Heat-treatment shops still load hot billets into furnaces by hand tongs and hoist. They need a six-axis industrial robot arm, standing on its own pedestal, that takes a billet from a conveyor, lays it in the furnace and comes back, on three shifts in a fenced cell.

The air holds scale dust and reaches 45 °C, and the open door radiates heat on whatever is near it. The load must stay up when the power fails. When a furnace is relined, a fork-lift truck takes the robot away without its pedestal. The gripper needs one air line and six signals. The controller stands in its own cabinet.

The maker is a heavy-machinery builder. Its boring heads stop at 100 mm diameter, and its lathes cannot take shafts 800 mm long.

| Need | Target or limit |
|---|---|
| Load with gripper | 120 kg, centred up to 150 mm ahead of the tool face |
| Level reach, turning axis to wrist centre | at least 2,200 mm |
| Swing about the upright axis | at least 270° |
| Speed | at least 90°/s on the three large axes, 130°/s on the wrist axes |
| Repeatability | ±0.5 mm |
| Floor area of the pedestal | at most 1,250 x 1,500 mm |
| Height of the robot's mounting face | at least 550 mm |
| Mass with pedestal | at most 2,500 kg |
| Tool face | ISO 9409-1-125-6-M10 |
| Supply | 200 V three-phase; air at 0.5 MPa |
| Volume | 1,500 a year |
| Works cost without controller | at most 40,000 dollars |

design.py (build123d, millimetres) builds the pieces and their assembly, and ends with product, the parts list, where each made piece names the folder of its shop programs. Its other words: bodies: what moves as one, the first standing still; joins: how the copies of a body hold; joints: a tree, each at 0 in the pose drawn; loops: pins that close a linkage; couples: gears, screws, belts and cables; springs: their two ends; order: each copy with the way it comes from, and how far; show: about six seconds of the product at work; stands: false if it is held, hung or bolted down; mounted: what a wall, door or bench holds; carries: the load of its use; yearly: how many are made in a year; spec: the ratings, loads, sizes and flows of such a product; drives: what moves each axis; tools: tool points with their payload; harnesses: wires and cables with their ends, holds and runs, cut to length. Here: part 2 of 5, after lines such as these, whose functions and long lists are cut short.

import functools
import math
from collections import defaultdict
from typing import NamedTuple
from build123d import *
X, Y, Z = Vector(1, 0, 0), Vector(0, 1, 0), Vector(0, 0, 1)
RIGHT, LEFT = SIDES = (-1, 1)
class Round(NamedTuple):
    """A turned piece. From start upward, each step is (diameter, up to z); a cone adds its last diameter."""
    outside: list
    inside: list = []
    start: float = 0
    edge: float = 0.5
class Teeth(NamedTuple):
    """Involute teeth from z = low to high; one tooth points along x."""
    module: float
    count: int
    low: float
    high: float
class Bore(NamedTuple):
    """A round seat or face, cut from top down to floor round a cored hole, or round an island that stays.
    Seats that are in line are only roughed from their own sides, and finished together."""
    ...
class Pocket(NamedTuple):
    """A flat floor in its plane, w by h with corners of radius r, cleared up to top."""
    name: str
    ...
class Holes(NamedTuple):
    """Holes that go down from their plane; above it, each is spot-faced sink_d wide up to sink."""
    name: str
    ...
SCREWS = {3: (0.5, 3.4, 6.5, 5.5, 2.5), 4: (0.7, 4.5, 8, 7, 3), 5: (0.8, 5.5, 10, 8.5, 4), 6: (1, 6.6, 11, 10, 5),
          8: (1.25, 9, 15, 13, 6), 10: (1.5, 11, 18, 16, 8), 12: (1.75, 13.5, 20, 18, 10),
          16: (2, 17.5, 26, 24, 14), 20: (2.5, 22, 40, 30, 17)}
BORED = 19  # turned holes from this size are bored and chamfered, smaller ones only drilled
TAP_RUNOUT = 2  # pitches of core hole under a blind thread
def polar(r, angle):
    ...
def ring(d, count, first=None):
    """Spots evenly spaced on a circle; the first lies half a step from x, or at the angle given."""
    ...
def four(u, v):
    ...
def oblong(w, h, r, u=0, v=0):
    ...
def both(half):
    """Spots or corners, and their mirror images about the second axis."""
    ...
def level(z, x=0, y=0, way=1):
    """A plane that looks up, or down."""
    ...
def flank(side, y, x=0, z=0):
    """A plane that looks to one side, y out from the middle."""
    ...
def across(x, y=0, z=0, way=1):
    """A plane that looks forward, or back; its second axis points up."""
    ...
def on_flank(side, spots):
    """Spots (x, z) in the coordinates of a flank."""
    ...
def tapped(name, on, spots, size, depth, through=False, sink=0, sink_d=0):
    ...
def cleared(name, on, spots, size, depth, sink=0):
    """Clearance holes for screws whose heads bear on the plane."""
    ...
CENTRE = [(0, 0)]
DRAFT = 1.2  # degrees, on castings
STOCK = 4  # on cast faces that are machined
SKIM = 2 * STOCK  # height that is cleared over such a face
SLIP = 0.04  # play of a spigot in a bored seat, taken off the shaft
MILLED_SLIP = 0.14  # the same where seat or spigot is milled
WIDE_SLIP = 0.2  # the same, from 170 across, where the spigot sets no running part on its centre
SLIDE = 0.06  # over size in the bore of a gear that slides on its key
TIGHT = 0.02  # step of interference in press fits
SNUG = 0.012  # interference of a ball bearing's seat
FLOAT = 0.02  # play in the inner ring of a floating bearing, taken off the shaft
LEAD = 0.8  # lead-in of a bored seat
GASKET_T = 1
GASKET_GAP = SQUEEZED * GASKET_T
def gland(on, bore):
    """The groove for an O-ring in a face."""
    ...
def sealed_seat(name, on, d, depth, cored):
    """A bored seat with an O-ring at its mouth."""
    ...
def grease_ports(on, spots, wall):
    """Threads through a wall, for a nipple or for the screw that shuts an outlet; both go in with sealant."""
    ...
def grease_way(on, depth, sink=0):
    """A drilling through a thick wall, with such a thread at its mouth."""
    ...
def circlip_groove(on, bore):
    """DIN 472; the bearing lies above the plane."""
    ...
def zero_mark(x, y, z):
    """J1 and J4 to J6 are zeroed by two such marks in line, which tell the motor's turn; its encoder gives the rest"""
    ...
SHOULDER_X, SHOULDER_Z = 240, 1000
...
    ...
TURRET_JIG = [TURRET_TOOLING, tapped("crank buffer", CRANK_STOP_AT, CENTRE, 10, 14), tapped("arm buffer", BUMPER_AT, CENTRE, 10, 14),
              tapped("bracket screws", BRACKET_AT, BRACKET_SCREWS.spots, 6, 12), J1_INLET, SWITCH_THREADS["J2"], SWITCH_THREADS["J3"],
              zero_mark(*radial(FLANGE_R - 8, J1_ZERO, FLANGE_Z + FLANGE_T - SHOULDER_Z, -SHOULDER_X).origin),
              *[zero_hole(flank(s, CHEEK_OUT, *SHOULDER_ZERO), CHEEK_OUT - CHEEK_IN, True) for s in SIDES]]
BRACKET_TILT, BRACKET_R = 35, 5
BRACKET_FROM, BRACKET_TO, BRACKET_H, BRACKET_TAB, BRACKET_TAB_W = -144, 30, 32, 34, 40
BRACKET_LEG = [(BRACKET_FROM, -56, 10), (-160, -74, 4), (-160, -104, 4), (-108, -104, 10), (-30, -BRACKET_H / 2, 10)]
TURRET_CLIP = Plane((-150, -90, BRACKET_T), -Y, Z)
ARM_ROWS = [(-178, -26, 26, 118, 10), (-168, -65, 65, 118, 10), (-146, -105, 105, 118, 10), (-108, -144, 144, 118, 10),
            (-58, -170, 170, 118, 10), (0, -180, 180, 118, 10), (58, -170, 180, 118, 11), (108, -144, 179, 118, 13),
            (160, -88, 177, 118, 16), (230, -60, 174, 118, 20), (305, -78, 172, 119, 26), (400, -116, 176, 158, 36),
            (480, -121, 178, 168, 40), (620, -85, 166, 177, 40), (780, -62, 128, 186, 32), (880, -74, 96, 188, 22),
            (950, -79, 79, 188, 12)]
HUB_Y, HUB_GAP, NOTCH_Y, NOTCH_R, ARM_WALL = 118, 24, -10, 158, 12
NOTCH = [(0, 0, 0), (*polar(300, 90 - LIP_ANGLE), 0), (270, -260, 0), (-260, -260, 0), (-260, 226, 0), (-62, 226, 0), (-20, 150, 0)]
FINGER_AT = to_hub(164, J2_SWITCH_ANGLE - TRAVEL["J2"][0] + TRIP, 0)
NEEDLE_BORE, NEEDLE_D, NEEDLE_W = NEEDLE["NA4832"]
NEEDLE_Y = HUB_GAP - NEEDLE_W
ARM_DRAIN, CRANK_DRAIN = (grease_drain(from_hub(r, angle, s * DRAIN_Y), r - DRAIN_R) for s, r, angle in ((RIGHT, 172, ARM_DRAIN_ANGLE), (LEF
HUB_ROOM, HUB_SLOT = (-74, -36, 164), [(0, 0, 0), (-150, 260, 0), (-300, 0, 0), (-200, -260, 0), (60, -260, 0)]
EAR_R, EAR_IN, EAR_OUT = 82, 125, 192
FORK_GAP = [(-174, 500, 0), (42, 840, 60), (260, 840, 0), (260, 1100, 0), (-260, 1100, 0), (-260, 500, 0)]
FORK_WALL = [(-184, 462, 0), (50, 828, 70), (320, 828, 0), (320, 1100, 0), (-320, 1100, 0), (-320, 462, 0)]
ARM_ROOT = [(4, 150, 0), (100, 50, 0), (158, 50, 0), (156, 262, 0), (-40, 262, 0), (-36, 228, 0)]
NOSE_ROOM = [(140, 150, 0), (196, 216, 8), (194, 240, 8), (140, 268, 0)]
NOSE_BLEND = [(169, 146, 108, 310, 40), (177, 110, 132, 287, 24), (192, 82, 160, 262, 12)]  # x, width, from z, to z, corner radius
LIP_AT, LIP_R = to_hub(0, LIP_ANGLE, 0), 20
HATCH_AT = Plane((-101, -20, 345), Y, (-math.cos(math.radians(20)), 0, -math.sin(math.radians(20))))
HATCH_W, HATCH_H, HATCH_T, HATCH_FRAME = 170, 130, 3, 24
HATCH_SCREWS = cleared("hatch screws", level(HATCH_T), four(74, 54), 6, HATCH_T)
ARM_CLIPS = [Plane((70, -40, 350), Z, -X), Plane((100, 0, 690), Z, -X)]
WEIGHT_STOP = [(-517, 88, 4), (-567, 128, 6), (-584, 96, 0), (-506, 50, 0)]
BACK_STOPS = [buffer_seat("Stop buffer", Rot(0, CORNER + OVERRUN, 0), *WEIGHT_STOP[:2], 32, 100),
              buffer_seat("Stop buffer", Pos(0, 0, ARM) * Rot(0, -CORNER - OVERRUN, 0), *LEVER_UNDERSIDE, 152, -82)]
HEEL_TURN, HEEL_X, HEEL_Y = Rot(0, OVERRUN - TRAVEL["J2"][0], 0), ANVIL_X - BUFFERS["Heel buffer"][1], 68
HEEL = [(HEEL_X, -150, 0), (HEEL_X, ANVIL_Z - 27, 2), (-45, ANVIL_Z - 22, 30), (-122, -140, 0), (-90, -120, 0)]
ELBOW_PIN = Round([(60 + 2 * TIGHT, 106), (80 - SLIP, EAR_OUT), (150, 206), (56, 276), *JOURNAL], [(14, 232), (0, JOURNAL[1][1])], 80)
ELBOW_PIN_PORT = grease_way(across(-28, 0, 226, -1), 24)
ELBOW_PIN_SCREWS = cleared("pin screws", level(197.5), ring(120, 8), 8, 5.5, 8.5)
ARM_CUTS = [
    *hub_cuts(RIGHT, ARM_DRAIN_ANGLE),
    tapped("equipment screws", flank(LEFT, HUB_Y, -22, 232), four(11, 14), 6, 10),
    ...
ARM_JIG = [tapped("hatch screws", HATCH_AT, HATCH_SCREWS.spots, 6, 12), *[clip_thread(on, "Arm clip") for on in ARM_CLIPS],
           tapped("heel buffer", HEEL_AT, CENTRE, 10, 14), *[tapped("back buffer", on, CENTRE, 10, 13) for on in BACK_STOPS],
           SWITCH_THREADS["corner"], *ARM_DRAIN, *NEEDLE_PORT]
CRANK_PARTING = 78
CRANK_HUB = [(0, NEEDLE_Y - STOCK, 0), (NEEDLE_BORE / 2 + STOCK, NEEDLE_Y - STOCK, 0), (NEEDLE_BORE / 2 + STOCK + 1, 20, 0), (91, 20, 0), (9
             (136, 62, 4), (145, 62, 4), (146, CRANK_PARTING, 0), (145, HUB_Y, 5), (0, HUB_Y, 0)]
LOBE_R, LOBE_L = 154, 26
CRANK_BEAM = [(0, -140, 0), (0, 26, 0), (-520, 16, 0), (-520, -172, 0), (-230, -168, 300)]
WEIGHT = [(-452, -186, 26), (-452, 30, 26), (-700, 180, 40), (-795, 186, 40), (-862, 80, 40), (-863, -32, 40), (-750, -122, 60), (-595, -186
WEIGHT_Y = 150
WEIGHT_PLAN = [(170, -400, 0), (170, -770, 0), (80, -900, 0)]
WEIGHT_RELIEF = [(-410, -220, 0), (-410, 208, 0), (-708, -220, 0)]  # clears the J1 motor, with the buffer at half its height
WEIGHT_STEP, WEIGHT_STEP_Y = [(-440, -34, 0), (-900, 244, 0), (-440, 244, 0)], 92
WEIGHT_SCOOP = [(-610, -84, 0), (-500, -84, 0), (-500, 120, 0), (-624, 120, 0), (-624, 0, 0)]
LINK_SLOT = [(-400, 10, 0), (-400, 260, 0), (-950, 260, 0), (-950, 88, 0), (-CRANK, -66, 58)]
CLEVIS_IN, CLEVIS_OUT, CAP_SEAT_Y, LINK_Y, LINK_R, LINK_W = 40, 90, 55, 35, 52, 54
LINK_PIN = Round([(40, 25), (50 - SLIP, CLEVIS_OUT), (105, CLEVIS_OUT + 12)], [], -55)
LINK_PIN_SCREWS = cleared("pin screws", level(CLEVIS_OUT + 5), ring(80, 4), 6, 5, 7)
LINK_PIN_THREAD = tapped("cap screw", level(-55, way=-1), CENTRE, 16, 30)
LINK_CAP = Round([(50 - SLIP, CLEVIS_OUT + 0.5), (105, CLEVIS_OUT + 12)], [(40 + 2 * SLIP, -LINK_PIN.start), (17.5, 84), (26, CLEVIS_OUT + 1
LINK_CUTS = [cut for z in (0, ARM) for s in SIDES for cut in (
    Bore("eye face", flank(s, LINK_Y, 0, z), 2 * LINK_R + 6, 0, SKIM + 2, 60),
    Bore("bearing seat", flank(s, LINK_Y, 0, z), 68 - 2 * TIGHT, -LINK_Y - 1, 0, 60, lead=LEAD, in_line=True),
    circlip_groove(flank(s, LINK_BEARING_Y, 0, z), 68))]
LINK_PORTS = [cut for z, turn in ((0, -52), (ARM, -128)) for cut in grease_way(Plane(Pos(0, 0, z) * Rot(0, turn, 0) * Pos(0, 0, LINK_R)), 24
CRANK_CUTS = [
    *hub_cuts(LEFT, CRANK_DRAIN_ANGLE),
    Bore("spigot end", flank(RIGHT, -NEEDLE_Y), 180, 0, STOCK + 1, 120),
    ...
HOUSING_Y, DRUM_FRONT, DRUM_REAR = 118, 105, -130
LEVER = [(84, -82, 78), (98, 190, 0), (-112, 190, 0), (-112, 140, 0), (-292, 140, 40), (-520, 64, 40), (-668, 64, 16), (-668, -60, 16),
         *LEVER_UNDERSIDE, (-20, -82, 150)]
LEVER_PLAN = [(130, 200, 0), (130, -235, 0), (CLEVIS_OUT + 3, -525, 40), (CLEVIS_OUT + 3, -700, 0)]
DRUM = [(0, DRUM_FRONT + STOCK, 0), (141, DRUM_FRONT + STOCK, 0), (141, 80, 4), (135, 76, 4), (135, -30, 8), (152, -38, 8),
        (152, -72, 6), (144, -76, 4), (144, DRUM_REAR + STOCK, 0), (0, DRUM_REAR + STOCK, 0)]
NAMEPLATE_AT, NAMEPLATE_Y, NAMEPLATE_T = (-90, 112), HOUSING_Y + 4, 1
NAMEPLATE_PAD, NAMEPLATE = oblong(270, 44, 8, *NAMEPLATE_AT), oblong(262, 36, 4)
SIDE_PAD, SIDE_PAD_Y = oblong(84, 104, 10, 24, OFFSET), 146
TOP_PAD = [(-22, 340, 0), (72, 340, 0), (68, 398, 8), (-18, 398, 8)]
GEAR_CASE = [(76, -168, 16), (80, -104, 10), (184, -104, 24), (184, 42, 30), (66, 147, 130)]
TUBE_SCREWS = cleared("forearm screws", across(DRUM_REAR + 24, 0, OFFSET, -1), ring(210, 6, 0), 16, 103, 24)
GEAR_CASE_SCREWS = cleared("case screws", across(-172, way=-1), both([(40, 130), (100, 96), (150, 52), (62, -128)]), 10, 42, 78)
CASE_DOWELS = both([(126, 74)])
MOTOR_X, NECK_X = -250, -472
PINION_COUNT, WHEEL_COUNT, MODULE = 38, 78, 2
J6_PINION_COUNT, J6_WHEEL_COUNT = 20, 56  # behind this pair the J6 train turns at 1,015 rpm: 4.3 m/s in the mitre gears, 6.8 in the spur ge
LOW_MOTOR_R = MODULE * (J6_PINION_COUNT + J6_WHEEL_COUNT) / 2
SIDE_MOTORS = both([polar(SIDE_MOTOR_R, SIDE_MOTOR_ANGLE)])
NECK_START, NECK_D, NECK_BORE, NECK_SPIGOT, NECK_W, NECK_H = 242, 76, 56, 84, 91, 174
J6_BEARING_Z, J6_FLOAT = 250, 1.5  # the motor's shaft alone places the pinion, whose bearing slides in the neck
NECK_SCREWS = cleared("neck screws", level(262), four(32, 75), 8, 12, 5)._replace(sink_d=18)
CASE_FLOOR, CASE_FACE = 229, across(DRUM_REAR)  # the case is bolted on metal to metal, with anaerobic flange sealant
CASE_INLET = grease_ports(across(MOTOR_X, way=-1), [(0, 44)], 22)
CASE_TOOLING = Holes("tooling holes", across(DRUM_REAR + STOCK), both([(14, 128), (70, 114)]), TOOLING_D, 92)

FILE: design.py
GEAR_CASE_CUTS = [
    CASE_TOOLING,
    Pocket("joint face", across(CASE_FACE.origin.X, 0, -10), 420, 350, SKIM + 2),
    Holes("dowels", CASE_FACE, CASE_DOWELS, 8.03, 12, "ream", False),
    Bore("bearing seat", across(-CASE_FLOOR), 42 + SNUG, -12.5, 1, lead=LEAD),
    Pocket("motor face", across(MOTOR_X, 0, -45, -1), 420, 280, SKIM), GEAR_CASE_SCREWS, CASE_INLET,
    *[cut for y, z in SIDE_MOTORS for cut in motor_seat(SMALL, across(MOTOR_X, y, z, -1), 88, 15)],
    *sealed_seat("neck seat", across(MOTOR_X, 0, -LOW_MOTOR_R, -1), NECK_SPIGOT, 21, 74),
    tapped("neck screws", across(MOTOR_X, 0, -LOW_MOTOR_R, -1), NECK_SCREWS.spots, 8, 15)]
# Each wheel is shrunk on over its key on the bench, tight against its bearing, and has two threads for a puller.
# The bearing of the next shaft slides into it, so the shafts go in and out one by one from behind; housing and case leave them 1 mm of float.
J4_WHEEL = Round([(60, 133), (72, 140), (160, 160), (80, 166)], [(50 - SNUG, 149), (58, 152), (62 + TIGHT, 166)], 130)
J5_WHEEL = Round([(44, 169), (56, 175), (160, 195), (60, 200)], [(35 - SNUG, 185), (38, 188), (42 + TIGHT, 200)], 166)
J6_WHEEL = Round([(28, 203), (40, 206), (116, 226)], [(20 - SNUG, 226)], 200)
J4_WHEEL_TEETH, J5_WHEEL_TEETH = Teeth(MODULE, WHEEL_COUNT, 140, 160), Teeth(MODULE, WHEEL_COUNT, 175, 195)
J6_WHEEL_TEETH = Teeth(MODULE, J6_WHEEL_COUNT, 206, 226)
SHAFT_BORE = SMALL.shaft + SLIP
J4_PINION = Round([(80, 160), (40, 244)], [(15, 152), (9, 200), (SHAFT_BORE, 244)], 140)
J5_PINION = Round([(80, 195), (40, 244)], [(15, 187), (9, 200), (SHAFT_BORE, 244)], 175)
J6_PINION = Round([(44, 245), (46, J6_BEARING_Z), (40 + SNUG, 266), (39, 466)], [(15, 354), (10, 422), (SHAFT_BORE, 466)], 206)

# Concentric shafts with ground seats. A ground step is lower than a bearing's corner, so a hard, square-edged ring lies between them.
# The tubes' walls take only the 6 mm key, which bears 70 MPa at peak torque. The inner shaft would whirl at 1,620 rpm
# The wrist plugs on to three involute splines, one after the other. Each is on a turned stub, which is butt-welded to its shaft in a
# turning fixture. Behind the teeth is a neck for the hob; a cone leads the seal on to the outer stub (DIN 3760)
SPLINES = {"Outer": Teeth(0.8, 56, 717, 745), "Middle": Teeth(0.8, 38, 794, 830), "Inner": Teeth(0.8, 23, 1028, 1062)}
SPLINE_PLAY, SHAFT_CHAMFER = 0.04, 1.5


def hob_room(teeth, start, width):
    """A neck under the roots, into which the hob runs out before a shoulder."""
    return Bore("hob run-out", level(start + width), teeth.module * (teeth.count + 3), -width, 0, island=teeth.module * (teeth.count - 3))


def drive_shaft(seat, bore, start, step, seam):
    """Tube or bar 1 mm over its ground seat, chamfered at both ends."""
    stock, end = seat + 1, seat + 1 - 2 * SHAFT_CHAMFER
    return Round([(end, start + (seat - end) / 2, seat + SNUG), (seat + SNUG, step), (stock, seam - SHAFT_CHAMFER), (stock, seam, end)], [(bore, seam)], start, 0)


STUBS = {"Outer": Round([(51, 676), (50, 700), (50, 706, 46.4), (46.4, 742), (46.4, 745, 43)], [(39, 745)], 650, 0.8),
         "Middle": Round([(36, 779), (36, 783, 32), (32, 827), (32, 830, 28.6)], [(24, 830)], 755, 0.8),
         "Inner": Round([(21, 1017), (20, 1059), (20, 1062, 16.6)], [], 995, 0.8)}
STUB_NECKS = {which: hob_room(teeth, teeth.low - 10, 10) for which, teeth in SPLINES.items()}
DRIVE_SHAFTS = {"Outer": (drive_shaft(50, 39, -149, -112, STUBS["Outer"].start), keyseat(50, -139.5, 16)),
                "Middle": (drive_shaft(35, 24, -185, -150, STUBS["Middle"].start), keyseat(35, -175.5, 16)),
                "Inner": (drive_shaft(20, 0, -240, -186, STUBS["Inner"].start), keyseat(20, -213))}

# Forearm, and the J4 reducer in its tip
TIP = 740
TUBE_OUTSIDE = [(0, 85, 0), (90, 85, 0), (90, DRUM_FRONT - STOCK, 0), (136, DRUM_FRONT - STOCK, 0), (136, 122, 4), (128, 132, 10),
                (128, TIP + STOCK, 0), (0, TIP + STOCK, 0)]
WEB = (680, 696)  # with its seal on the outer shaft, it shuts the grease room of the J4 reducer
TUBE_INSIDE = [(0, 70, 0), (74, 70, 0), (74, 114, 4), (86, 126, 6), (86, 150, 6), (118, 168, 12), (118, 615, 12), (90, 650, 12),
               (90, WEB[0], 5), (15, WEB[0], 0), (15, WEB[1], 0), (90, WEB[1], 5), (90, 760, 0), (0, 760, 0)]
TUBE_PORTS = [cut for s in SIDES for cut in grease_way(flank(s, 128, 705), 40)]
TUBE_JIG = [*TUBE_PORTS, zero_mark(732, 0, 128)]
TUBE_PAD = [(300, -110, 0), (320, -140, 8), (385, -140, 8), (405, -110, 0)]
TIP_ANGLES, TIP_SEAT = range(30, 390, 60), 724
TIP_SPOTS = [polar(115, a + side * 8.5) for a in TIP_ANGLES for side in SIDES]
TIP_SCREWS = cleared("wrist screws", across(TIP_SEAT, way=-1), TIP_SPOTS, 8, TIP - TIP_SEAT)
TUBE_CUTS = [
    Bore("spigot end", across(89, way=-1), 190, 0, SKIM, 148),
    Bore("root face", across(DRUM_FRONT, way=-1), 280, 0, 17, island=170 - WIDE_SLIP),
    tapped("forearm screws", across(DRUM_FRONT, way=-1), TUBE_SCREWS.spots, 16, 35),
    Bore("tip face", across(TIP), 266, 0, SKIM, 180), Bore("reducer seat", across(TIP), 190, -27, 0, 180, lead=LEAD),
    Bore("seal seat", across(WEB[1]), 65, -8, 0, 30, lead=LEAD), Bore("shaft hole", across(WEB[1] - 8), 58, -9, 0, 30),
    Holes("wrist screws", across(TIP), TIP_SPOTS, TIP_SCREWS.d, TIP_SCREWS.depth + 2),
    *[Pocket("screw pocket", Plane((TIP_SEAT - 27, *polar(106, a)), X, (0, *polar(1, a))), 54, 64, 24, 7) for a in TIP_ANGLES]]
J4_CASE = Round([(190 - WIDE_SLIP, TIP), (254, 760), (190, 785)], [(150.1, 785)], 715)
J4_CARRIER = Round([(150 - SLIP, 785), (150 - MILLED_SLIP, 790)], [(70.1, 767.9), (81, 778.1), (60, 786.9), (68.5, 790)], 715)
J4_INPUT = Round([(70, 768), (80, 778)], [(48, 717, 44), (42, 750), (48, 778)], 715, 0)
J4_GLAND = gland(level(TIP, way=-1), 210)
J4_SCREWS = cleared("output screws", level(726, way=-1), ring(122, 10), 10, 64, 11)

# Wrist fork, about the wrist centre
GAP, CROTCH, FLOOR_Y, RIM_Y, ROOT_X = 92, -170, 110, 150, -460
RIM, COVER_WALL = 19, 6
POST_Y, REDUCER_Y = 122, 113  # bosses on the floor, which keep the threads blind
CHEEK_END, COVER_Y = {RIGHT: -478, LEFT: -410}, {RIGHT: 190, LEFT: 168}
# The skirt ends in a step for the jaws
FORK_ROOT = [(0, -488, 0), (119, -488, 0), (119, -481, 0), (127, -481, 3), (127, -440, 40), (108, -300, 0), (0, -300, 0)]
SPUR_COUNT = 64
STEP = MODULE * SPUR_COUNT  # from gear to gear along the cheeks
CARTRIDGES = {"J5 cross shaft": (RIGHT, -3 * STEP), "J6 cross shaft": (LEFT, -2 * STEP), "J6 axle": (LEFT, 0)}
IDLERS = {"J5 rear idler": (RIGHT, -2 * STEP), "J5 front idler": (RIGHT, -STEP), "J6 idler": (LEFT, -STEP)}


def cheek(side, inset=0):
    """The outline of a wrist cheek and its cover."""
    end, high = CHEEK_END[side] + inset, 115 - inset
    return [(high, -high, high - 5), (high, high, high - 5), (-280, high, 200), (end, 82 - inset, 50 - inset),
            (end, inset - 82, 50 - inset), (-280, -high, 200)]


# The fork has three grease rooms, whose cast walls lie close round the gears: one in each cheek, and a tunnel for the mitre gears.
# Each has its own inlet and outlet, at opposite ends, and is filled to two thirds, 5 litres in all; what lies outside them stays dry
SHROUD_R, SHROUD_WALL, TUNNEL_R, TUNNEL_WALL, TUNNEL_ENDS = 71, 6, 48, 7, (-433, -200)
TRAIN_END = {RIGHT: -3 * STEP, LEFT: -2 * STEP}


def gear_room(side):
    """The outline round a cheek's spur gears; on the right it widens round the J5 reducer."""
    rear, wide = (TRAIN_END[side] - SHROUD_R, SHROUD_R, SHROUD_R - 1), 115 - RIM
    half = [(SHROUD_R, SHROUD_R, SHROUD_R - 1), rear] if side == LEFT else [(wide, wide, wide - 5), (-40, wide, 60), (-68, SHROUD_R, 12), rear]
    return half + [(x, -z, r) for x, z, r in reversed(half)]


def side_pockets(front):
    low, high = SHROUD_R + SHROUD_WALL, 115 - RIM
    return [[(-290, s * low, 6), (front, s * low, 6), (front, s * high, 6), (-290, s * high, 6)] for s in SIDES]


def dry_pockets(side):
    """The outlines between that room and the rim."""
    return side_pockets(-80) if side == RIGHT else [*side_pockets(10), oblong(56, 104, 14, TRAIN_END[side] - SHROUD_R - SHROUD_WALL - 28)]


def cover_screws(side):
    half = [(91, 53), (0, 105), (-140, 105), (-275, 104), (CHEEK_END[side] + 24, 65)]
    return cleared("cover screws", flank(side, RIM_Y + 9), half + [(x, -z) for x, z in half], 6, 9, COVER_Y[side] - RIM_Y - 8)


# Wrist gearing; z is measured from the axis that it crosses
# The mitre gears are bought in pairs: generated, case-hardened and lapped together
MITRE_MODULE, MITRE_COUNT, MITRE_FRONT, MITRE_BACK = 5, 16, 32, 60
MITRE_RIM = [(24, MITRE_FRONT), (30.5, 25.5), (43.5, 36.5), (35, 45), (26, 45)]  # toe, tip cone, back cone and hub
MITRE_ROOT_R, MITRE_ENDS = 1.5, (0.65, 1.05)  # the gaps run between these shares of the cone's length
# The two that the splines drive each run in a double-row bearing of their own, and a shim sets their backlash
JOURNAL_D, JOURNAL_SEAT, JOURNAL_W = DOUBLE_ROW["3008"]
JOURNAL_Z = 58
ROOT_BEARING_X, NOSE_BEARING_X = TRAIN_END[RIGHT] - JOURNAL_Z, TRAIN_END[LEFT] + JOURNAL_Z
BACKLASH, MITRE_BACKLASH = 0.16, 0.2  # of a pair
CARTRIDGE_D = 90 - FLOAT  # the left bearing of J5 slides on it, and the reducer alone holds the wrist endwise
CARTRIDGE = Round([(CARTRIDGE_D, FLOOR_Y), (124, 120)], [(42 - SNUG, 74), (36, 108), (42 - SNUG, 120)], 62)
CARTRIDGE_SCREWS = cleared("cartridge screws", level(120), ring(107, 4), 6, 10)
CROSS_SHAFT = Round([(20 + SNUG, 74), (26, 108), (20 + SNUG, 145.5)], [], 32.5)
CROSS_KEYS = (46, 133)
CROSS_SHAFT_CUTS = [tapped("gear screw", level(145.5), CENTRE, 8, 18), tapped("gear screw", level(32.5, way=-1), CENTRE, 8, 18),
                    *[keyseat(20, z) for z in CROSS_KEYS]]
SPUR_TEETH = Teeth(MODULE, SPUR_COUNT, 130, 146)
SPUR = Round([(40, 130), (132, 146)], [(20 + SLIDE, 146)], 122)
IDLER = Round([(58, 130), (132, 146)], [(47 - SNUG, 144), (41, 146)], 124)
CIRCLIP_GROOVE = circlip_groove(level(130), 47)
IDLER_POST = Round([(16 - SLIP, POST_Y), (26, 130), (20, 143.7)], [(9, 143.7)], POST_Y - 3)
MITRE_BORE = 20 + TIGHT
NOSE_CAP = Round([(90 - SLIP, CROTCH), (120, CROTCH + 6)], [(JOURNAL_SEAT - SNUG, NOSE_BEARING_X + JOURNAL_W), (60, -174), (0, CROTCH + 6)], NOSE_BEARING_X)
NOSE_SCREWS = cleared("cap screws", level(CROTCH + 6), ring(105, 4), 6, 6)
J5_CASE = Round([(150 - MILLED_SLIP, REDUCER_Y), (183, 121)], [(120.1, 121)], 70)
J5_CARRIER = Round([(120 - MILLED_SLIP, 68), (120 - SLIP, 121)], [(0, 67.9), (37, 76.1), (28.1, 121)], 62)
J5_INPUT = Round([(36, 76), (28, 122), (20, 145.5)], [], 68)
J5_GLANDS = gland(level(REDUCER_Y, way=-1), 152), gland(level(62, way=-1), 108)
J5_CASE_SCREWS = cleared("case screws", level(121), ring(167, 12), 8, 8)
J5_SCREWS = cleared("output screws", level(109), ring(92, 8), 10, 47, 12)
CHEEK_OUTLETS = [grease_way(across(113, s * 136), 114 - gear_room(s)[0][0], 4) for s in SIDES]
FORK_CUTS = [
    Bore("skirt", across(-464, way=-1), 194, 0, 30, 140),
    Bore("output recess", across(-464, way=-1), 150, -4, 0, 52, lead=LEAD),
    Bore("bearing seat", across(ROOT_X, way=-1), JOURNAL_SEAT - SNUG, ROOT_X - ROOT_BEARING_X, 0, 52, lead=LEAD),
    Bore("shoulder", across(ROOT_BEARING_X, way=-1), 60, ROOT_BEARING_X - TUNNEL_ENDS[0] - 2, 0, 52),
    tapped("output screws", across(ROOT_X, way=-1), J4_SCREWS.spots, 10, 20),
    Bore("cap face", across(CROTCH), 124, 0, SKIM, 80), *sealed_seat("cap seat", across(CROTCH), 90, 33, 80),
    tapped("cap screws", across(CROTCH), NOSE_SCREWS.spots, 6, 14), *CHEEK_OUTLETS[0], *CHEEK_OUTLETS[1],
    *[cut for s in SIDES for cut in (
        Pocket("rim", flank(s, RIM_Y, -180), 630, 260, SKIM + 2), tapped("cover screws", flank(s, RIM_Y), cover_screws(s).spots, 6, 14))],
    *[cut for s, x in CARTRIDGES.values() for cut in (
        Bore("cartridge face", flank(s, FLOOR_Y, x), 128, 0, STOCK, 80),
        *sealed_seat("cartridge seat", flank(s, FLOOR_Y, x), CARTRIDGE_D + SLIP, 52, 80),
        tapped("cartridge screws", flank(s, FLOOR_Y, x), CARTRIDGE_SCREWS.spots, 6, 12))],
    *[cut for s, x in IDLERS.values() for cut in (
        Bore("post face", flank(s, POST_Y, x), 40, 0, STOCK + 1),
        tapped("post screw", flank(s, POST_Y - 3.5, x), CENTRE, 8, 16, sink=3.5, sink_d=16))],
    Bore("reducer face", flank(RIGHT, REDUCER_Y), 186, 0, SKIM, 140),
    Bore("reducer seat", flank(RIGHT, REDUCER_Y), 150, GAP - REDUCER_Y - 1, 0, 140, lead=LEAD),
    tapped("case screws", flank(RIGHT, REDUCER_Y), J5_CASE_SCREWS.spots, 8, 14)]
TUNNEL_INLET, TUNNEL_OUTLET = grease_way(level(122.5, -400), 67), grease_way(level(-118, -232, way=-1), 63)
FORK_JIG = [zero_mark(-472, 0, 127), zero_mark(0, 98, 116), *TUNNEL_INLET, *TUNNEL_OUTLET]


def cover_port(side):
    """The inlet, over the train's first mesh; the deep cover has a level screw too."""
    return grease_ports(flank(side, COVER_Y[side]), on_flank(side, [(-2.5 * STEP, -45)] * (side == RIGHT) + [(-1.5 * STEP, 58)]), COVER_WALL)


def cover_cuts(side):
    return [Pocket("joint face", flank(-side, -RIM_Y - GASKET_GAP, -180), 630, 260, SKIM + 2), cover_screws(side), cover_port(side),
            tapped("jack screws", cover_screws(side).on, [(-298, s * 100) for s in SIDES], 6, 9, True, cover_screws(side).sink, 8)]


# Wrist housing, J6 reducer and tool flange; the reducer runs along x
WRIST_R, WRIST_Y, WRIST_NOSE = 106, 88, 125
WRIST_RIBS, WRIST_RIB_W = [((100, 16), (-30, 58)), ((100, -16), (-30, -58)), ((40, 0), (-70, 0))], 32
WRIST_PORTS = grease_ports(across(-WRIST_R, way=-1), both([(30, 0)]), 17)
WRIST_MARKS = [zero_mark(0, 75, WRIST_R), zero_mark(119, 0, 82.5)]
J6_CASE = Round([(124 - MILLED_SLIP, WRIST_NOSE), (160, 140), (132, 184)], [(100.1, 184)], 100)
J6_CARRIER = Round([(100 - SLIP, 190)], [(28.1, 155.9), (37, 164.1), (0, 190)], 100)
J6_INPUT = Round([(20, MITRE_BACK), (28, 156), (36, 164)], [], 32.5)
J6_GLAND = gland(level(WRIST_NOSE, way=-1), 128)
J6_CASE_SCREWS = cleared("case screws", level(140), ring(146, 12), 6, 15)
WRIST_CUTS = [
    Bore("case recess", flank(RIGHT, 67), 154, 0, STOCK + 1), Bore("output recess", flank(RIGHT, 67), 120, -5, 0, lead=LEAD),
    tapped("output screws", flank(RIGHT, 62), J5_SCREWS.spots, 10, 17, True),
    Bore("bearing seat", flank(LEFT, WRIST_Y), 115 - TIGHT, -13, 0, 102, lead=LEAD),
    Bore("seal seat", flank(LEFT, WRIST_Y - 13), 110, -9, 0, 102, lead=0.3),
    Bore("nose face", across(WRIST_NOSE), 184, 0, SKIM + 2, 114),
    Bore("reducer seat", across(WRIST_NOSE), 124, -27, 0, 114, lead=LEAD),
    tapped("case screws", across(WRIST_NOSE), J6_CASE_SCREWS.spots, 6, 13)]
# ISO 9409-1-125-6-M10
TOOL_FLANGE = Round([(132, 225), (160, HAND)], [(100 + SLIP, 190), (0, HAND - 8), (80, HAND)], 186, 1)
FLANGE_SCREWS = cleared("flange screws", level(225), ring(58, 6), 10, 35, 17)
# Two dowels in the carrier carry the torque, and clock the tool dowel; the second lies in a slot that points at the first
FLANGE_DOWELS = both([(33, 0)])
FLANGE_HOLE = Holes("dowel hole", level(190, way=-1), FLANGE_DOWELS[:1], 10, 52, "ream")
FLANGE_SLOT = Pocket("dowel slot", level(205, *FLANGE_DOWELS[1], way=-1), 14, FLANGE_HOLE.d, 15, FLANGE_HOLE.d / 2)
FLANGE_MARK = zero_mark(0, 0, 0)._replace(on=flank(LEFT, 80, 0, 231))
TOOL_FLANGE_CUTS = [FLANGE_SCREWS, FLANGE_HOLE, FLANGE_SLOT, tapped("tool screws", level(HAND), ring(125, 6), 10, 16),
                    Holes("tool dowel", level(HAND), [polar(62.5, 0)], 10, 12, "ream", False)]


# ---------------------------------------------------------------- modelling tools

BOTTOM = (Align.CENTER, Align.CENTER, Align.MIN)
PLAN = Plane((0, 0, 0), Y, -Z)  # outlines given as (y, x)


def outline(corners, on=Plane.XY):
    """A face through corners (u, v, radius), which looks along the plane's normal."""
    if sum(a[0] * b[1] - a[1] * b[0] for a, b in zip(corners, corners[1:] + corners[:1])) < 0:
        corners = corners[::-1]
    points, bends = [Vector(u, v) for u, v, _ in corners], []
    for k, (here, (_, _, r)) in enumerate(zip(points, corners)):
        back, ahead = (points[k - 1] - here).normalized(), (points[(k + 1) % len(points)] - here).normalized()
        half = math.radians(back.get_angle(ahead)) / 2
        leg, crown = r / math.tan(half), r / math.sin(half) - r
        bends.append([here + back * leg, here + (back + ahead).normalized() * crown, here + ahead * leg] if r else [here])
    edges = []
    for bend, following in zip(bends, bends[1:] + bends[:1]):
        if len(bend) == 3:
            edges.append(Edge.make_three_point_arc(*bend))
        edges.append(Edge.make_line(bend[-1], following[0]))
    return on * Face(Wire(edges))


def prism(corners, on, low, high, edge=0):
    """An outline drawn out square between two heights over its plane, with both rims rounded."""
    with BuildPart() as body:
        extrude(outline(corners, on.offset(low)), high - low)
        if edge:
            fillet(body.faces().filter_by(on).edges(), edge)
    return body.part


def between(corners, y0, y1, edge=0):
    """A side view (x, z) drawn out square from y0 to y1."""
    return prism(corners, Plane.XZ, -y1, -y0, edge)


def boss(face, height, edge=0, taper=DRAFT):
    """A face drawn out with draft, its far rim rounded."""
    on = Plane(face)
    with BuildPart() as body:
        extrude(face, height)
        draft(body.faces().filter_by(on, reverse=True), on, taper)
        if edge:
            fillet(body.faces().sort_by(Axis(on.origin, on.z_dir))[-1].edges(), edge)
    return body.part


def pad(corners, side, y0, y1, edge=0, taper=DRAFT):
    """A side view (x, z) drawn out to one side, with draft."""
    return boss(outline([(x, -side * z, r) for x, z, r in corners], flank(side, y0)), y1 - y0, edge, taper)


def slab(corners, y0, y1, edge=0, parting=0, taper=DRAFT):
    """A side view (x, z) with draft both ways from the parting."""
    return pad(corners, RIGHT, -parting, -y0, edge, taper) + pad(corners, LEFT, parting, y1, edge, taper)


def spun(corners, on=Plane.XY):
    """A half section (radius, height, fillet) revolved about the plane's normal."""
    return Solid.revolve(outline(corners, Plane(on.origin, on.x_dir, -on.y_dir)), 360, Axis(on.origin, on.z_dir))


def rod(on, d, low, high):
    return Solid.make_cylinder(d / 2, high - low, on.offset(low))


def contour(steps, start):
    """The points (radius, z) along a list of steps."""
    points = []
    for d, end, *last in steps:
        points += [(d / 2, start), ((last or [d])[0] / 2, end)]
        start = end
    return points


def half_section(shape):
    """The outline (radius, z) of a turned piece, with its outside corners chamfered."""
    inside = shape.inside or [(0, shape.outside[-1][1])]
    corners = [Vector(p) for p in contour(shape.outside, shape.start) + contour(inside, shape.start)[::-1]]
    corners = [p for k, p in enumerate(corners) if p != corners[k - 1]]
    points = []
    for k, here in enumerate(corners):
        back, ahead = corners[k - 1] - here, corners[(k + 1) % len(corners)] - here
        drilled = any(2 * here.X == d < BORED for d, *_ in inside)
        broken = not drilled and ahead.cross(back).Z > 0 and min(back.length, ahead.length) > 2 * shape.edge > 0
        points += [here + way.normalized() * shape.edge for way in (back, ahead)] if broken else [here]
    return [(p.X, p.Y) for p in points]


def pitch_of(holes):
    return holes.fine or SCREWS[holes.d][0]


def waste(cut):
    """The solids that a machined feature takes away."""
    if isinstance(cut, Pocket):
        return [prism(oblong(cut.w, cut.h, min(cut.r, cut.h / 2 - 0.01)), cut.on, 0, cut.top)]
    if isinstance(cut, Bore):
        inner, r = cut.island / 2, cut.d / 2
        mouth = [(r, -cut.lead, 0), (r + cut.lead + cut.top, cut.top, 0)] if cut.lead else [(r, cut.top, 0)]
        return [spun([(inner, cut.floor, 0), (r, cut.floor, 0), *mouth, (inner, cut.top, 0)], cut.on)]
    steps = [(cut.d, 0)] * bool(cut.d) + [(cut.sink_d, cut.sink)] * bool(cut.sink)
    bottom = -cut.depth
    if cut.kind == "stepped":
        steps[:1] = [(cut.d, 0.3 * (cut.d - cut.sink_d)), (cut.d, 0, cut.sink_d)]
    if "tap" in cut.kind and not cut.through:
        steps.insert(0, (cut.d - pitch_of(cut), bottom))
        bottom -= TAP_RUNOUT * pitch_of(cut)
    half = [(r, z, 0) for r, z in dict.fromkeys([(0, bottom), *contour(steps, bottom), (0, cut.sink)])]
    return [spun(half, Plane(cut.on.from_local_coords(spot), cut.on.x_dir, cut.on.z_dir)) for spot in cut.spots]


def machine(cuts):
    """Takes the features off the part that is being built."""
    for cut in cuts:
        add(waste(cut), clean=cut is cuts[-1], mode=Mode.SUBTRACT)


def turned(shape, cuts=()):
    with BuildPart() as piece:
        with BuildSketch(Plane.XZ):
            Polygon(*half_section(shape), align=None)
        revolve(axis=Axis.Z)
        machine(cuts)
    return piece.part


def plate(corners, thickness, cuts=(), windows=()):
    with BuildPart() as piece:
        extrude(outline(corners), thickness)
        for window in windows:
            extrude(outline(window), thickness, mode=Mode.SUBTRACT)
        machine(cuts)
    return piece.part


def cast(body, rooms, cuts):
    """A casting: its body, less the rooms that cores leave, less what is machined."""
    with BuildPart() as piece:
        add(body)
        for room in rooms:
            add(room, mode=Mode.SUBTRACT)
        machine(cuts)
    return piece.part


# ---------------------------------------------------------------- pedestal

FOOT_PLATE, FOOT_WINDOW = oblong(FOOT_W - 6, FOOT_L - 6, 5), oblong(STAND_W - 100, STAND_L - 100, 40)
END_WALL, SIDE_WALL = oblong(STAND_W, STAND_H, 0), oblong(STAND_L - 2 * PLATE_T, STAND_H, 0)
TOP_PLATE, TOP_WINDOW = oblong(STAND_W, STAND_L, 3), oblong(360, 360, 120, 0, -STAND_Y)
ACCESS_WINDOW, ACCESS_COVER = oblong(ACCESS_W, ACCESS_H, 50, *ACCESS_AT), oblong(ACCESS_W + 56, ACCESS_H + 40, 20)


def box_tube(w, h, wall, length, cuts=()):
    with BuildPart() as tube:
        with BuildSketch():
            RectangleRounded(w, h, 2 * wall)
            RectangleRounded(w - 2 * wall, h - 2 * wall, wall, mode=Mode.SUBTRACT)
        extrude(amount=length / 2, both=True)
        machine(cuts)
    return tube.part

def make_plinth_beam():
    return box_tube(PLINTH, PLINTH, PLINTH_WALL, FOOT_W, BEAM_HOLES)


def make_plinth_rail():
    return box_tube(PLINTH, PLINTH, PLINTH_WALL, FOOT_L - 2 * PLINTH, RAIL_HOLES)


def make_foot_plate():
    return plate(FOOT_PLATE, FOOT_T, [FLOOR_HOLES], [FOOT_WINDOW])


def make_end_wall():
    return plate(END_WALL, PLATE_T)


def make_side_wall():
    return plate(SIDE_WALL, PLATE_T)


def make_access_wall():
    return plate(SIDE_WALL, PLATE_T, [ACCESS_THREADS], [ACCESS_WINDOW])


def make_access_cover():
    return plate(ACCESS_COVER, ACCESS_T, [ACCESS_SCREWS])


def make_stand_lug():
    return plate(STAND_LUG, FOOT_T, [STAND_LUG_EYE])


def make_gusset():
    return plate(GUSSET, PLATE_T)


def make_top_plate():
    return plate(TOP_PLATE, TOP_T, [TOP_TOOLING, *TOP_CUTS], [TOP_WINDOW])


# ---------------------------------------------------------------- base


@functools.cache
def base_body():
    sole = level(-STOCK)
    with BuildPart() as body:
        add(boss(outline(oblong(BASE_W, BASE_W, BASE_R), sole), BASE_H + STOCK, 10))
        add(boss(outline(oblong(220, BOX_W, 14, BOX_X - STOCK - 1.5 + 110), sole), BASE_H + STOCK, 6))
        for x, y in four(LUG_AT, LUG_AT):
            add(boss(outline(oblong(LUG, LUG, 30, x, y), sole), LUG_H + STOCK, 5))
        with PolarLocations(0, 4, 45):
            add(between(BASE_RIB, -20, 20) & boss(outline(oblong(300, 28, 0, 345), level(20)), 130, taper=2))
        add(boss(Face(Wire.make_circle(272, level(BASE_H - 1))), RING_Z + STOCK - BASE_H + 1))
    return body.part


@functools.cache
def base_rooms():
    inner = oblong(BASE_W - 2 * BASE_WALL - 4, BASE_W - 2 * BASE_WALL - 4, BASE_R - BASE_WALL)
    with BuildPart() as under:
        add(prism(inner, Plane.XY, -30, BASE_H - BASE_WALL, 8))
        add(spun([(0, CEILING, 0), (246, CEILING, 10), (272, 116, 10), (272, BASE_H, 0), (0, BASE_H, 0)]), mode=Mode.SUBTRACT)
        add(prism(oblong(*PANEL_MOUTH, 0, PANEL_Z), across(0), BOX_X - 30, -280))
        add(spun(STOP_PILLAR, level(0, STOP_X)), mode=Mode.SUBTRACT)
        add(prism(oblong(30, 70, 10, SUMP_Y, SUMP_Z + 19), across(0), SUMP_X - 26, BASE_W / 2), mode=Mode.SUBTRACT)
    well = spun([(0, 60, 0), (46, 60, 0), (46, CARRIER_Z + 5, 0), (WELL_R - 2, CARRIER_Z + 5, 6), (WELL_R, 170, 0), (0, 170, 0)])
    neck = STOP_Z - STOP_GRIP + 2
    socket = spun([(0, -20, 0), (11, -20, 0), (11, STOP_FLOOR, 0), (26, STOP_FLOOR, 4), (26, neck, 0), (STOP_CORE / 2, neck, 0), (STOP_CORE / 2, 160, 0), (0, 160, 0)], level(0, STOP_X))
    return [under.part, well, socket]


def make_base():
    return cast(base_body(), base_rooms(), BASE_CUTS + J1_DRAIN)


PANEL_RIM = oblong(PANEL_W, PANEL_H, 6)
PANEL_WINDOWS = [[(*tuple(on.from_local_coords((u, v)))[:2], r) for u, v, r in oblong(length + 2, 36, 2)] for on, length, _ in SOCKETS.values()]
PANEL_GASKET_HOLES = PANEL_SCREWS._replace(on=level(GASKET_T))
PANEL_CUTS = [PANEL_SCREWS, Holes("ports", level(PANEL_T), [AIR_AT, TOOL_AT], PORT_D + 0.3, PANEL_T),
              *[tapped("socket screws", on, socket_screws(length).spots, 4, PANEL_T, True) for on, length, _ in SOCKETS.values()],
              tapped("board screws", level(PANEL_T, BOARD_AT), BOARD_SPOTS, 3, PANEL_T, True)]


def make_connector_panel():
    return plate(PANEL_RIM, PANEL_T, PANEL_CUTS, PANEL_WINDOWS)


def make_panel_gasket():
    return plate(PANEL_RIM, GASKET_T, [PANEL_GASKET_HOLES], [oblong(*PANEL_MOUTH)])


def make_junction_board():
    return plate(oblong(BOARD_W, BOARD_H, 0), BOARD_T, [Holes("screws", level(BOARD_T), BOARD_SPOTS, 3.2, BOARD_T)])


def make_cable_pipe():
    return turned(PIPE)


def make_stop_pin():
    return turned(STOP_PIN)


# ---------------------------------------------------------------- turret

J1_AXIS = level(-SHOULDER_Z, -SHOULDER_X)


def belly(wall=0):
    """The bowed front of the column, which leans forward."""
    lean = Vector(0, 0, 1).rotate(Axis.Y, BELLY_LEAN)
    return rod(Plane((BELLY_X - BELLY_R / lean.Z, 0, -704), Y, lean), 2 * (BELLY_R - wall), -100, 800)


def skirt(wall=0):
    """The round bulge of the side walls above the foot."""
    low = DECK + SHOULDER_Z - (0 if wall else 10)
    return spun([(0, low, 0), (SKIRT_R - wall, low, 0), (SKIRT_R - 14 - wall, SKIRT_TOP - wall, 30 - wall), (0, SKIRT_TOP + 30 - wall, 0)], J1_AXIS)


def motor_boss():
    """The raised seat of the J1 motor."""
    return prism(oblong(MAIN.side, MAIN.side, 30), J1_MOTOR_AT, DECK + SHOULDER_Z - J1_MOTOR_Z - 5, STOCK)


def buffer_boss():
    return Solid.make_cone(24, 32, 44, BUMPER_AT.offset(-44))


def buffer_well(on):
    """Room for a buffer to bulge."""
    return spun([(0, 0, 0), (34, 0, 3), (48, 15, 10), (54, 50, 0), (0, 50, 0)], on)


def cross_beam():
    return prism(oblong(64, 2 * CHEEK_OUT, 0, 0, -CRANK_STOP_AT.origin.Y), CRANK_STOP_AT, -64, 0, 2)


def anvil():
    return between([(ANVIL_X, -170, 0), (ANVIL_X, ANVIL_Z - 34, 4), (230, ANVIL_Z - 34, 0), (230, -170, 0)], -CHEEK_IN - TURRET_WALL, ANVIL_Y)


@functools.cache
def turret_body():
    with BuildPart() as body:
        add(slab(TURRET_SIDE, -CHEEK_OUT, CHEEK_OUT, 10))
        add(belly() & slab(BELLY_SIDE, -BELLY_W / 2, BELLY_W / 2))
        add(skirt() & slab([(-404, -745, 0), (-60, -745, 0), (-60, -400, 0), (-280, -400, 0), (-338, -452, 40)], -300, 300))
        add(spun(TURRET_FOOT, J1_AXIS))
        add(motor_boss())
        for side in SIDES:
            hood = pad(both(HOOD), side, PLATE_Y, HOOD_Y + STOCK, 8)
            add(hood - Solid.make_cone(HOOD_R - 2, HOOD_R + 2, 100, flank(side, 180)))
        add(between(LIFTING_LUG, CHEEK_IN + 3, 200, 5) - prism(oblong(30, 62, 8, 160, 237), across(0), -50, 100))
        add(pad(oblong(124, 132, 14, BATTERY_X, BATTERY_Z), LEFT, CHEEK_OUT - 5, BATTERY_Y + STOCK, 6, 3))
        add(pad(FOOT_PAD, LEFT, CHEEK_OUT - 5, CHEEK_OUT + 12, 3, 3))
        add(prism(oblong(66, 36, 6), BRACKET_AT, -12, 0))
        add(buffer_boss())
    return body.part


@functools.cache
def turret_rooms():
    inner = CHEEK_OUT - TURRET_WALL
    with BuildPart() as column:
        add(between(TURRET_INSIDE, -inner, inner))
        add(belly(TURRET_WALL) & between([(0, -690, 0), (260, -690, 0), (260, -240, 0), (166, -187, 0), (0, -187, 0)], -180, 180))
        add(skirt(TURRET_WALL) & between([(-388, -745, 0), (-90, -745, 0), (-90, -400, 0), (-310, -400, 0)], -300, 300))
        for side in SIDES:
            add(between(CHEEK_ROOM, *sorted((side * (CHEEK_IN + TURRET_WALL), side * inner))))
        for kept in (motor_boss(), cross_beam(), anvil(), buffer_boss(), rod(flank(LEFT, 0), 2 * (SWING_R + TURRET_WALL), -CHEEK_OUT, CHEEK_OUT)):
            add(kept, mode=Mode.SUBTRACT)
        add(between(TURRET_GAP, -CHEEK_IN, CHEEK_IN))
        add(rod(flank(LEFT, 0), 2 * SWING_R, -CHEEK_IN, CHEEK_IN))
        add(between(oblong(130, 100, 0, ANVIL_X - 65, ANVIL_Z), -CHEEK_IN, ANVIL_Y))
        add(buffer_well(BUMPER_AT))
        add(prism(oblong(64, 36, 12, -14), SWITCH_SEATS["J2"][0], -14, 0), mode=Mode.SUBTRACT)
        add(between(SWITCH_LUG, SWITCH_LUG_Y, SWITCH_LUG_Y + 14), mode=Mode.SUBTRACT)
        add(rod(flank(LEFT, 0, GROMMET_X, GROMMET_Z), GROMMET_D, -230, 230))
        for side in SIDES:
            add(spun([(0, 100, 0), (138, 100, 0), (138, CASE_Y + 3, 0), (171, CASE_Y + 3, 0), (171, 230, 0), (0, 230, 0)], flank(side, 0)))
        add(between(oblong(BATTERY_HOLE, BATTERY_HOLE, 12, BATTERY_X, BATTERY_Z), inner - 10, BATTERY_Y + 20))
    gears = spun([(0, 170, 0), (195, 170, 0), (195, 254, 6), (52, 254, 0), (52, 290, 0), (0, 290, 0)], J1_AXIS)
    groove = spun([(240, 170, 0), (270, 170, 0), (270, 254, 10), (240, 254, 10)], J1_AXIS)
    pins = [rod(flank(side, 0, 0, PIN_Z), 28, HOOD_Y - 26, 280) for side in SIDES]
    well = spun([(0, -160, 0), (36, -160, 0), (36, -116, 0), (51, -96, 0), (51, -14, 0), (44, -14, 0), (44, 20, 0), (0, 20, 0)], J1_MOTOR_AT)
    return [column.part, gears, groove, well, *pins]


def make_turret():
    return cast(turret_body(), turret_rooms(), TURRET_CUTS + TURRET_JIG + DOG_THREADS)


def dog_outline():
    with BuildSketch() as shape:
        add(outline([(*polar(r, angle), edge) for r, angle, edge in DOG]))
        Circle(FLANGE_R, mode=Mode.SUBTRACT)
    return shape.face()


def make_stop_dog():
    with BuildPart() as dog:
        extrude(dog_outline(), DOG_T)
        machine(DOG_CUTS)
    return dog.part


def make_motor_plate():
    return turned(MOTOR_PLATE, MOTOR_PLATE_CUTS)


BRACKET_BEND = Axis((0, BRACKET_H / 2 + 6, -BRACKET_R), X)
BRACKET_TAB_AT = Plane(Pos(BRACKET_BEND.position) * Rot(-BRACKET_TILT, 0, 0) * Pos(BRACKET_FROM + BRACKET_TAB_W / 2, 0, BRACKET_R))
BRACKET_FLAT = [*BRACKET_LEG, (BRACKET_TO, -BRACKET_H / 2, 4), (BRACKET_TO, BRACKET_H / 2, 4),
                (BRACKET_FROM + BRACKET_TAB_W, BRACKET_H / 2, 3), (BRACKET_FROM + BRACKET_TAB_W, BRACKET_BEND.position.Y, 0),
                (BRACKET_FROM, BRACKET_BEND.position.Y, 0)]
BRACKET_CLIP = Plane(BRACKET_TAB_AT.from_local_coords((10, BRACKET_TAB / 2 + 3, BRACKET_T)), BRACKET_TAB_AT.y_dir, BRACKET_TAB_AT.z_dir)
BRACKET_CLIPS = {"turret": ("Trunk clip", TURRET_CLIP), "shoulder": ("Arm clip", BRACKET_CLIP)}
BRACKET_HOLES = [cleared("clip screw", on, clip_spot(clip), 6, BRACKET_T) for clip, on in BRACKET_CLIPS.values()]


def make_cable_bracket():
    with BuildPart() as bracket:
        extrude(outline(BRACKET_FLAT), BRACKET_T)
        revolve(bracket.faces().sort_by(Axis.Y)[-1], BRACKET_BEND.reverse(), BRACKET_TILT)
        extrude(outline(oblong(BRACKET_TAB_W, BRACKET_TAB, 0, 0, BRACKET_TAB / 2), BRACKET_TAB_AT), BRACKET_T)
        machine([BRACKET_SCREWS, *BRACKET_HOLES])
    return bracket.part


def make_fork_pocket():
    return box_tube(POCKET_W, POCKET_H, POCKET_WALL, POCKET_L)


POCKET_SCREWS = cleared("pocket screws", level(PLATE_T), POCKET_SPOTS, 12, PLATE_T)


def make_pocket_foot():
    return plate(POCKET_FOOT, PLATE_T, [POCKET_SCREWS])


def make_pocket_arm():
    return plate(POCKET_ARM, PLATE_T)


# ---------------------------------------------------------------- lower arm, crank and link


def evened(rows, count=48):
    """Rows at even steps, on curves that pass through the given ones and never overshoot them."""
    steps = [math.hypot(b[0] - a[0], max(abs(v - u) for u, v in zip(a[1:], b[1:]))) for a, b in zip(rows, rows[1:])]
    rates = [[(v - u) / h for u, v in zip(a, b)] for a, b, h in zip(rows, rows[1:], steps)]
    slopes = [rates[0], *([2 * p * q / (p + q) if p * q > 0 else 0 for p, q in zip(a, b)] for a, b in zip(rates, rates[1:])), rates[-1]]
    for i in range(count):
        s, k = i * sum(steps) / (count - 1), 0
        while k < len(steps) - 1 and s > steps[k]:
            s, k = s - steps[k], k + 1
        t, h = s / steps[k], steps[k]
        yield [(1 + 2 * t) * (1 - t) ** 2 * a + t * (1 - t) ** 2 * h * p + t * t * (3 - 2 * t) * b + t * t * (t - 1) * h * q
               for a, b, p, q in zip(rows[k], rows[k + 1], slopes[k], slopes[k + 1])]


def arm_loft(rows, wall=0):
    """The arm through its rows, drafted both ways from the middle; with a wall, the room inside it."""
    sections = []
    for z, rear, front, half, r in evened(rows, 3 * len(rows)):
        rear, front, half, r = rear + wall, front - wall, half - wall, max(r - wall, 6)
        lean = half * math.tan(math.radians(2 * DRAFT))
        sections.append(outline([(front, 0, 0), (front - lean, half, r), (rear + lean, half, r),
                                 (rear, 0, 0), (rear + lean, -half, r), (front - lean, -half, r)], level(z)))
    with BuildPart() as body:
        loft(sections)
    return body.part


HATCH = oblong(HATCH_W, HATCH_H, 12)


def hatch_frame():
    return prism(HATCH, HATCH_AT, -HATCH_FRAME, 0)


@functools.cache
def arm_body():
    with BuildPart() as body:
        add(arm_loft(ARM_ROWS))
        add(spun([(0, -EAR_OUT - STOCK, 0), (EAR_R, -EAR_OUT - STOCK, 6), (EAR_R + 4, 0, 0), (EAR_R, EAR_OUT + STOCK, 6), (0, EAR_OUT + STOCK, 0)],
                 Plane((0, 0, ARM), -Z, Y)))
        add(slab(ARM_NOSE, -44, 44, 8, taper=3))
        loft([outline(oblong(w, high - low, r, 0, (low + high) / 2), across(x)) for x, w, low, high, r in NOSE_BLEND])
        add(HEEL_TURN * pad(HEEL, RIGHT, HEEL_Y, HUB_Y - 1))
        add(hatch_frame())
    return body.part


@functools.cache
def arm_rooms():
    with BuildPart() as notch:  # the crank's hub turns in it
        add(rod(Plane((0, 0, 0), -Z, Y), 2 * NOTCH_R, NOTCH_Y, 140))
        add(between(NOTCH, NOTCH_Y, 140))
        add(prism(oblong(26, 26, 4), SWITCH_SEATS["corner"][0], 0, 10))
        for y, turn, mode in ((NOTCH_Y, 1, Mode.SUBTRACT), (HUB_Y + 1, -1, Mode.ADD)):  # the lip's corners are round
            corner = prism(oblong(LIP_R + 2, LIP_R + 2, 0, turn * (LIP_R / 2 - 1), -y - turn * (LIP_R / 2 - 1)), LIP_AT, -200, -140)
            add(corner - rod(LIP_AT.shift_origin(LIP_AT.from_local_coords((turn * LIP_R, -y - turn * LIP_R))), 2 * LIP_R, -200, -140)
                - rod(flank(LEFT, 0), 2 * NOTCH_R, -140, 140), mode=mode)
        add(rod(flank(LEFT, 0), 272, NOTCH_Y, HUB_GAP + 3), mode=Mode.SUBTRACT)
        add(prism(oblong(30, 64, 4, 15), FINGER_AT, -30, 0), mode=Mode.SUBTRACT)
    with BuildPart() as hub:  # the cables enter through its slot
        add(rod(flank(LEFT, 0), 2 * HUB_ROOM[2], *HUB_ROOM[:2]))
        add(between(HUB_SLOT, *HUB_ROOM[:2]))
        add(between(oblong(196, 240, 0, 58, 150), *HUB_ROOM[:2]))
    with BuildPart() as hollow:
        add(arm_loft(ARM_ROWS[9:], ARM_WALL))
        add(between(oblong(500, 644, 0, 0, 562), -200, 200), mode=Mode.INTERSECT)
        add(between(FORK_WALL, -EAR_IN - ARM_WALL, EAR_IN + ARM_WALL, 30), mode=Mode.SUBTRACT)
        add(hatch_frame(), mode=Mode.SUBTRACT)
        for on in ARM_CLIPS:
            add(prism(oblong(30, 44, 8, 0, 9.5), on, -120, 0), mode=Mode.SUBTRACT)
        for on in BACK_STOPS:
            add(spun([(0, -22, 0), (36, -22, 10), (60, 10, 10), (66, 50, 0), (0, 50, 0)], on), mode=Mode.SUBTRACT)
            web = [(math.copysign(1, on.origin.Y) * u, v, 0) for u, v in ((-34, 40), (-34, -20), (110, -130), (110, 40))]  # to the side wall
            add(prism(web, Plane(on.origin, on.x_dir, -on.y_dir), -8, 8), mode=Mode.SUBTRACT)
    with BuildPart() as root:
        add(between(ARM_ROOT, HUB_ROOM[0] + 10, 100, 10))
        add(between(NOSE_ROOM, -24, 24))
        add(rod(flank(LEFT, 0), 2 * (NOTCH_R + 14), -140, 140), mode=Mode.SUBTRACT)
    hatch = prism(oblong(HATCH_W - 44, HATCH_H - 40, 16), HATCH_AT, -40, 0) + prism(oblong(HATCH_W + 12, HATCH_H + 12, 18), HATCH_AT, 0, 12)
    wells = [buffer_well(on) for on in BACK_STOPS]
    cup = spun([(0, NEEDLE_Y - 6, 0), (NEEDLE_D / 2 - 5, NEEDLE_Y - 6, 3), (NEEDLE_D / 2 - 5, 40, 0), (0, 40, 0)], flank(LEFT, 0))
    throat = between([(-90, 668, 0), (100, 668, 0), (100, 780, 40), (76, 870, 0), (-90, 870, 0)], -55, 55)
    fork = [between(FORK_GAP, -EAR_IN, EAR_IN, 24), rod(flank(LEFT, 0, 0, ARM), 72, -220, 220)]
    return [notch.part, cup, hub.part, hollow.part, root.part, hatch, *wells, throat, *fork]


def make_lower_arm():
    return cast(arm_body(), arm_rooms(), ARM_CUTS + ARM_JIG)


def make_arm_hatch():
    return plate(HATCH, HATCH_T, [HATCH_SCREWS])


@functools.cache
def crank_body():
    with BuildPart() as body:
        add(slab(WEIGHT, -WEIGHT_Y, WEIGHT_Y, 18, CRANK_PARTING))
        add(prism(both(WEIGHT_PLAN), PLAN, -300, 300), mode=Mode.INTERSECT)
        add(pad(WEIGHT_RELIEF, LEFT, -WEIGHT_Y - 10, 30), mode=Mode.SUBTRACT)
        add(pad(WEIGHT_STEP, LEFT, -WEIGHT_Y - 10, -WEIGHT_STEP_Y, 14, 8), mode=Mode.SUBTRACT)
        add(slab(CRANK_BEAM, 42, HUB_Y - 2, 10, CRANK_PARTING))
        add(slab(WEIGHT_STOP, 72, 128, 0, CRANK_PARTING))
        for s in SIDES:
            lobe = [(0, 130, 0), (0, LOBE_R, 2), (s * LOBE_L, LOBE_R - 2, 2), (s * LOBE_L, 130, 0)]
            add(Rot(0, CORNER_SWITCH_ANGLE + s * (CORNER + TRIP), 0) * slab(lobe, 66, 92, 0, CRANK_PARTING))
        add(spun(CRANK_HUB, flank(LEFT, 0)))
    return body.part


@functools.cache
def crank_rooms():
    hub = spun([(0, -54, 0), (62, -54, 0), (62, 46, 6), (116, 46, 12), (116, 72, 12), (0, 72, 0)], flank(LEFT, 0))
    pin = [(0, 170, 0), (61, 170, 0), (59, CLEVIS_OUT + STOCK, 5), (20, CLEVIS_OUT + STOCK, 0)]
    mouth = between(WEIGHT_SCOOP, -WEIGHT_Y - 20, -CLEVIS_OUT - STOCK)
    return [hub, between(LINK_SLOT, -CLEVIS_IN, CLEVIS_IN), spun(pin + [(r, -y, e) for r, y, e in pin[::-1]], flank(LEFT, 0, -CRANK)), mouth]


def make_crank():
    return cast(crank_body(), crank_rooms(), CRANK_CUTS + CRANK_DRAIN)


@functools.cache
def link_body():
    half = LINK_Y + STOCK
    with BuildPart() as body:
        add(slab(oblong(LINK_W, ARM, 0, 0, ARM / 2), -30, 30, 9))
        for z in (0, ARM):
            add(spun([(0, -half, 0), (LINK_R - 1, -half, 5), (LINK_R, 0, 0), (LINK_R - 1, half, 5), (0, half, 0)], flank(LEFT, 0, 0, z)))
        add(slab(oblong(2 * LINK_R - 4, 2 * ARM, 0, 0, ARM / 2), -50, 50), mode=Mode.INTERSECT)  # clamping flats
    return body.part


def link_rooms():
    return [rod(flank(LEFT, 0, 0, z), 60, -50, 50) for z in (0, ARM)]


def make_link():
    return cast(link_body(), link_rooms(), LINK_CUTS + LINK_PORTS)


def make_link_pin():
    return turned(LINK_PIN, [LINK_PIN_SCREWS, LINK_PIN_THREAD])


def make_link_cap():
    return turned(LINK_CAP)


def make_elbow_pin():
    return turned(ELBOW_PIN, [ELBOW_PIN_SCREWS, JOURNAL_THREAD, *ELBOW_PIN_PORT])


# ---------------------------------------------------------------- balancers

ELBOW_AT = Vector(0, 0, ARM).rotate(Axis.Y, POSE["J2"])
PIN_SPAN = (ELBOW_AT - Z * PIN_Z).length
SPRING_L = CAN_FOOT.outside[0][1] - (PIN_SPAN - DISC.outside[0][1])

def tube(d, bore, low, high):
    return turned(Round([(d, high)], [(bore, high)], low, 0))


def make_balancer_pin():
    return turned(BALANCER_PIN, [BALANCER_PIN_SCREWS, JOURNAL_THREAD])


def make_retainer():
    return turned(RETAINER)


def make_can():
    return tube(CAN_D, CAN_BORE, CAN_TOP + CAN_RIM, CAN_END - CAN_RIM)


def make_can_head():
    return turned(CAN_HEAD)


def make_can_foot():
    return turned(CAN_FOOT)


def make_can_lug():
    return plate(CAN_LUG, EYE_T, [*EYE_CUTS, LUG_PORT])


def make_rod_eye():
    return plate(ROD_EYE, EYE_T, [*EYE_CUTS, ROD_SOCKET, EYE_PORT])


def make_balancer_rod():
    return turned(Round([(ROD_D, ROD_END)], [], ROD_START, 0), ROD_CUTS)


def make_spring_disc():
    return turned(DISC, [STRIP_GROOVE, DISC_VENTS])


def make_balancer_spring():
    return tube(SPRING_D, SPRING_D - 2 * SPRING_WIRE, 0, SPRING_L)


# ---------------------------------------------------------------- elbow and forearm


@functools.cache
def housing_body():
    with BuildPart() as body:
        add(slab(LEVER, -HOUSING_Y, HOUSING_Y, 9))
        add(prism(both(LEVER_PLAN), PLAN, -300, 300), mode=Mode.INTERSECT)
        add(spun(DRUM, Plane((0, 0, OFFSET), -Z, X)))
        add(prism(both(GEAR_CASE), across(DRUM_REAR, 0, OFFSET), -STOCK, 30, 3))
        add(slab(TOP_PAD, -70, 70, 6))
        for side in SIDES:
            add(pad(NAMEPLATE_PAD, side, HOUSING_Y - 10, NAMEPLATE_Y, 3))
            add(pad(SIDE_PAD, side, HOUSING_Y, SIDE_PAD_Y, 5, 3))
    return body.part
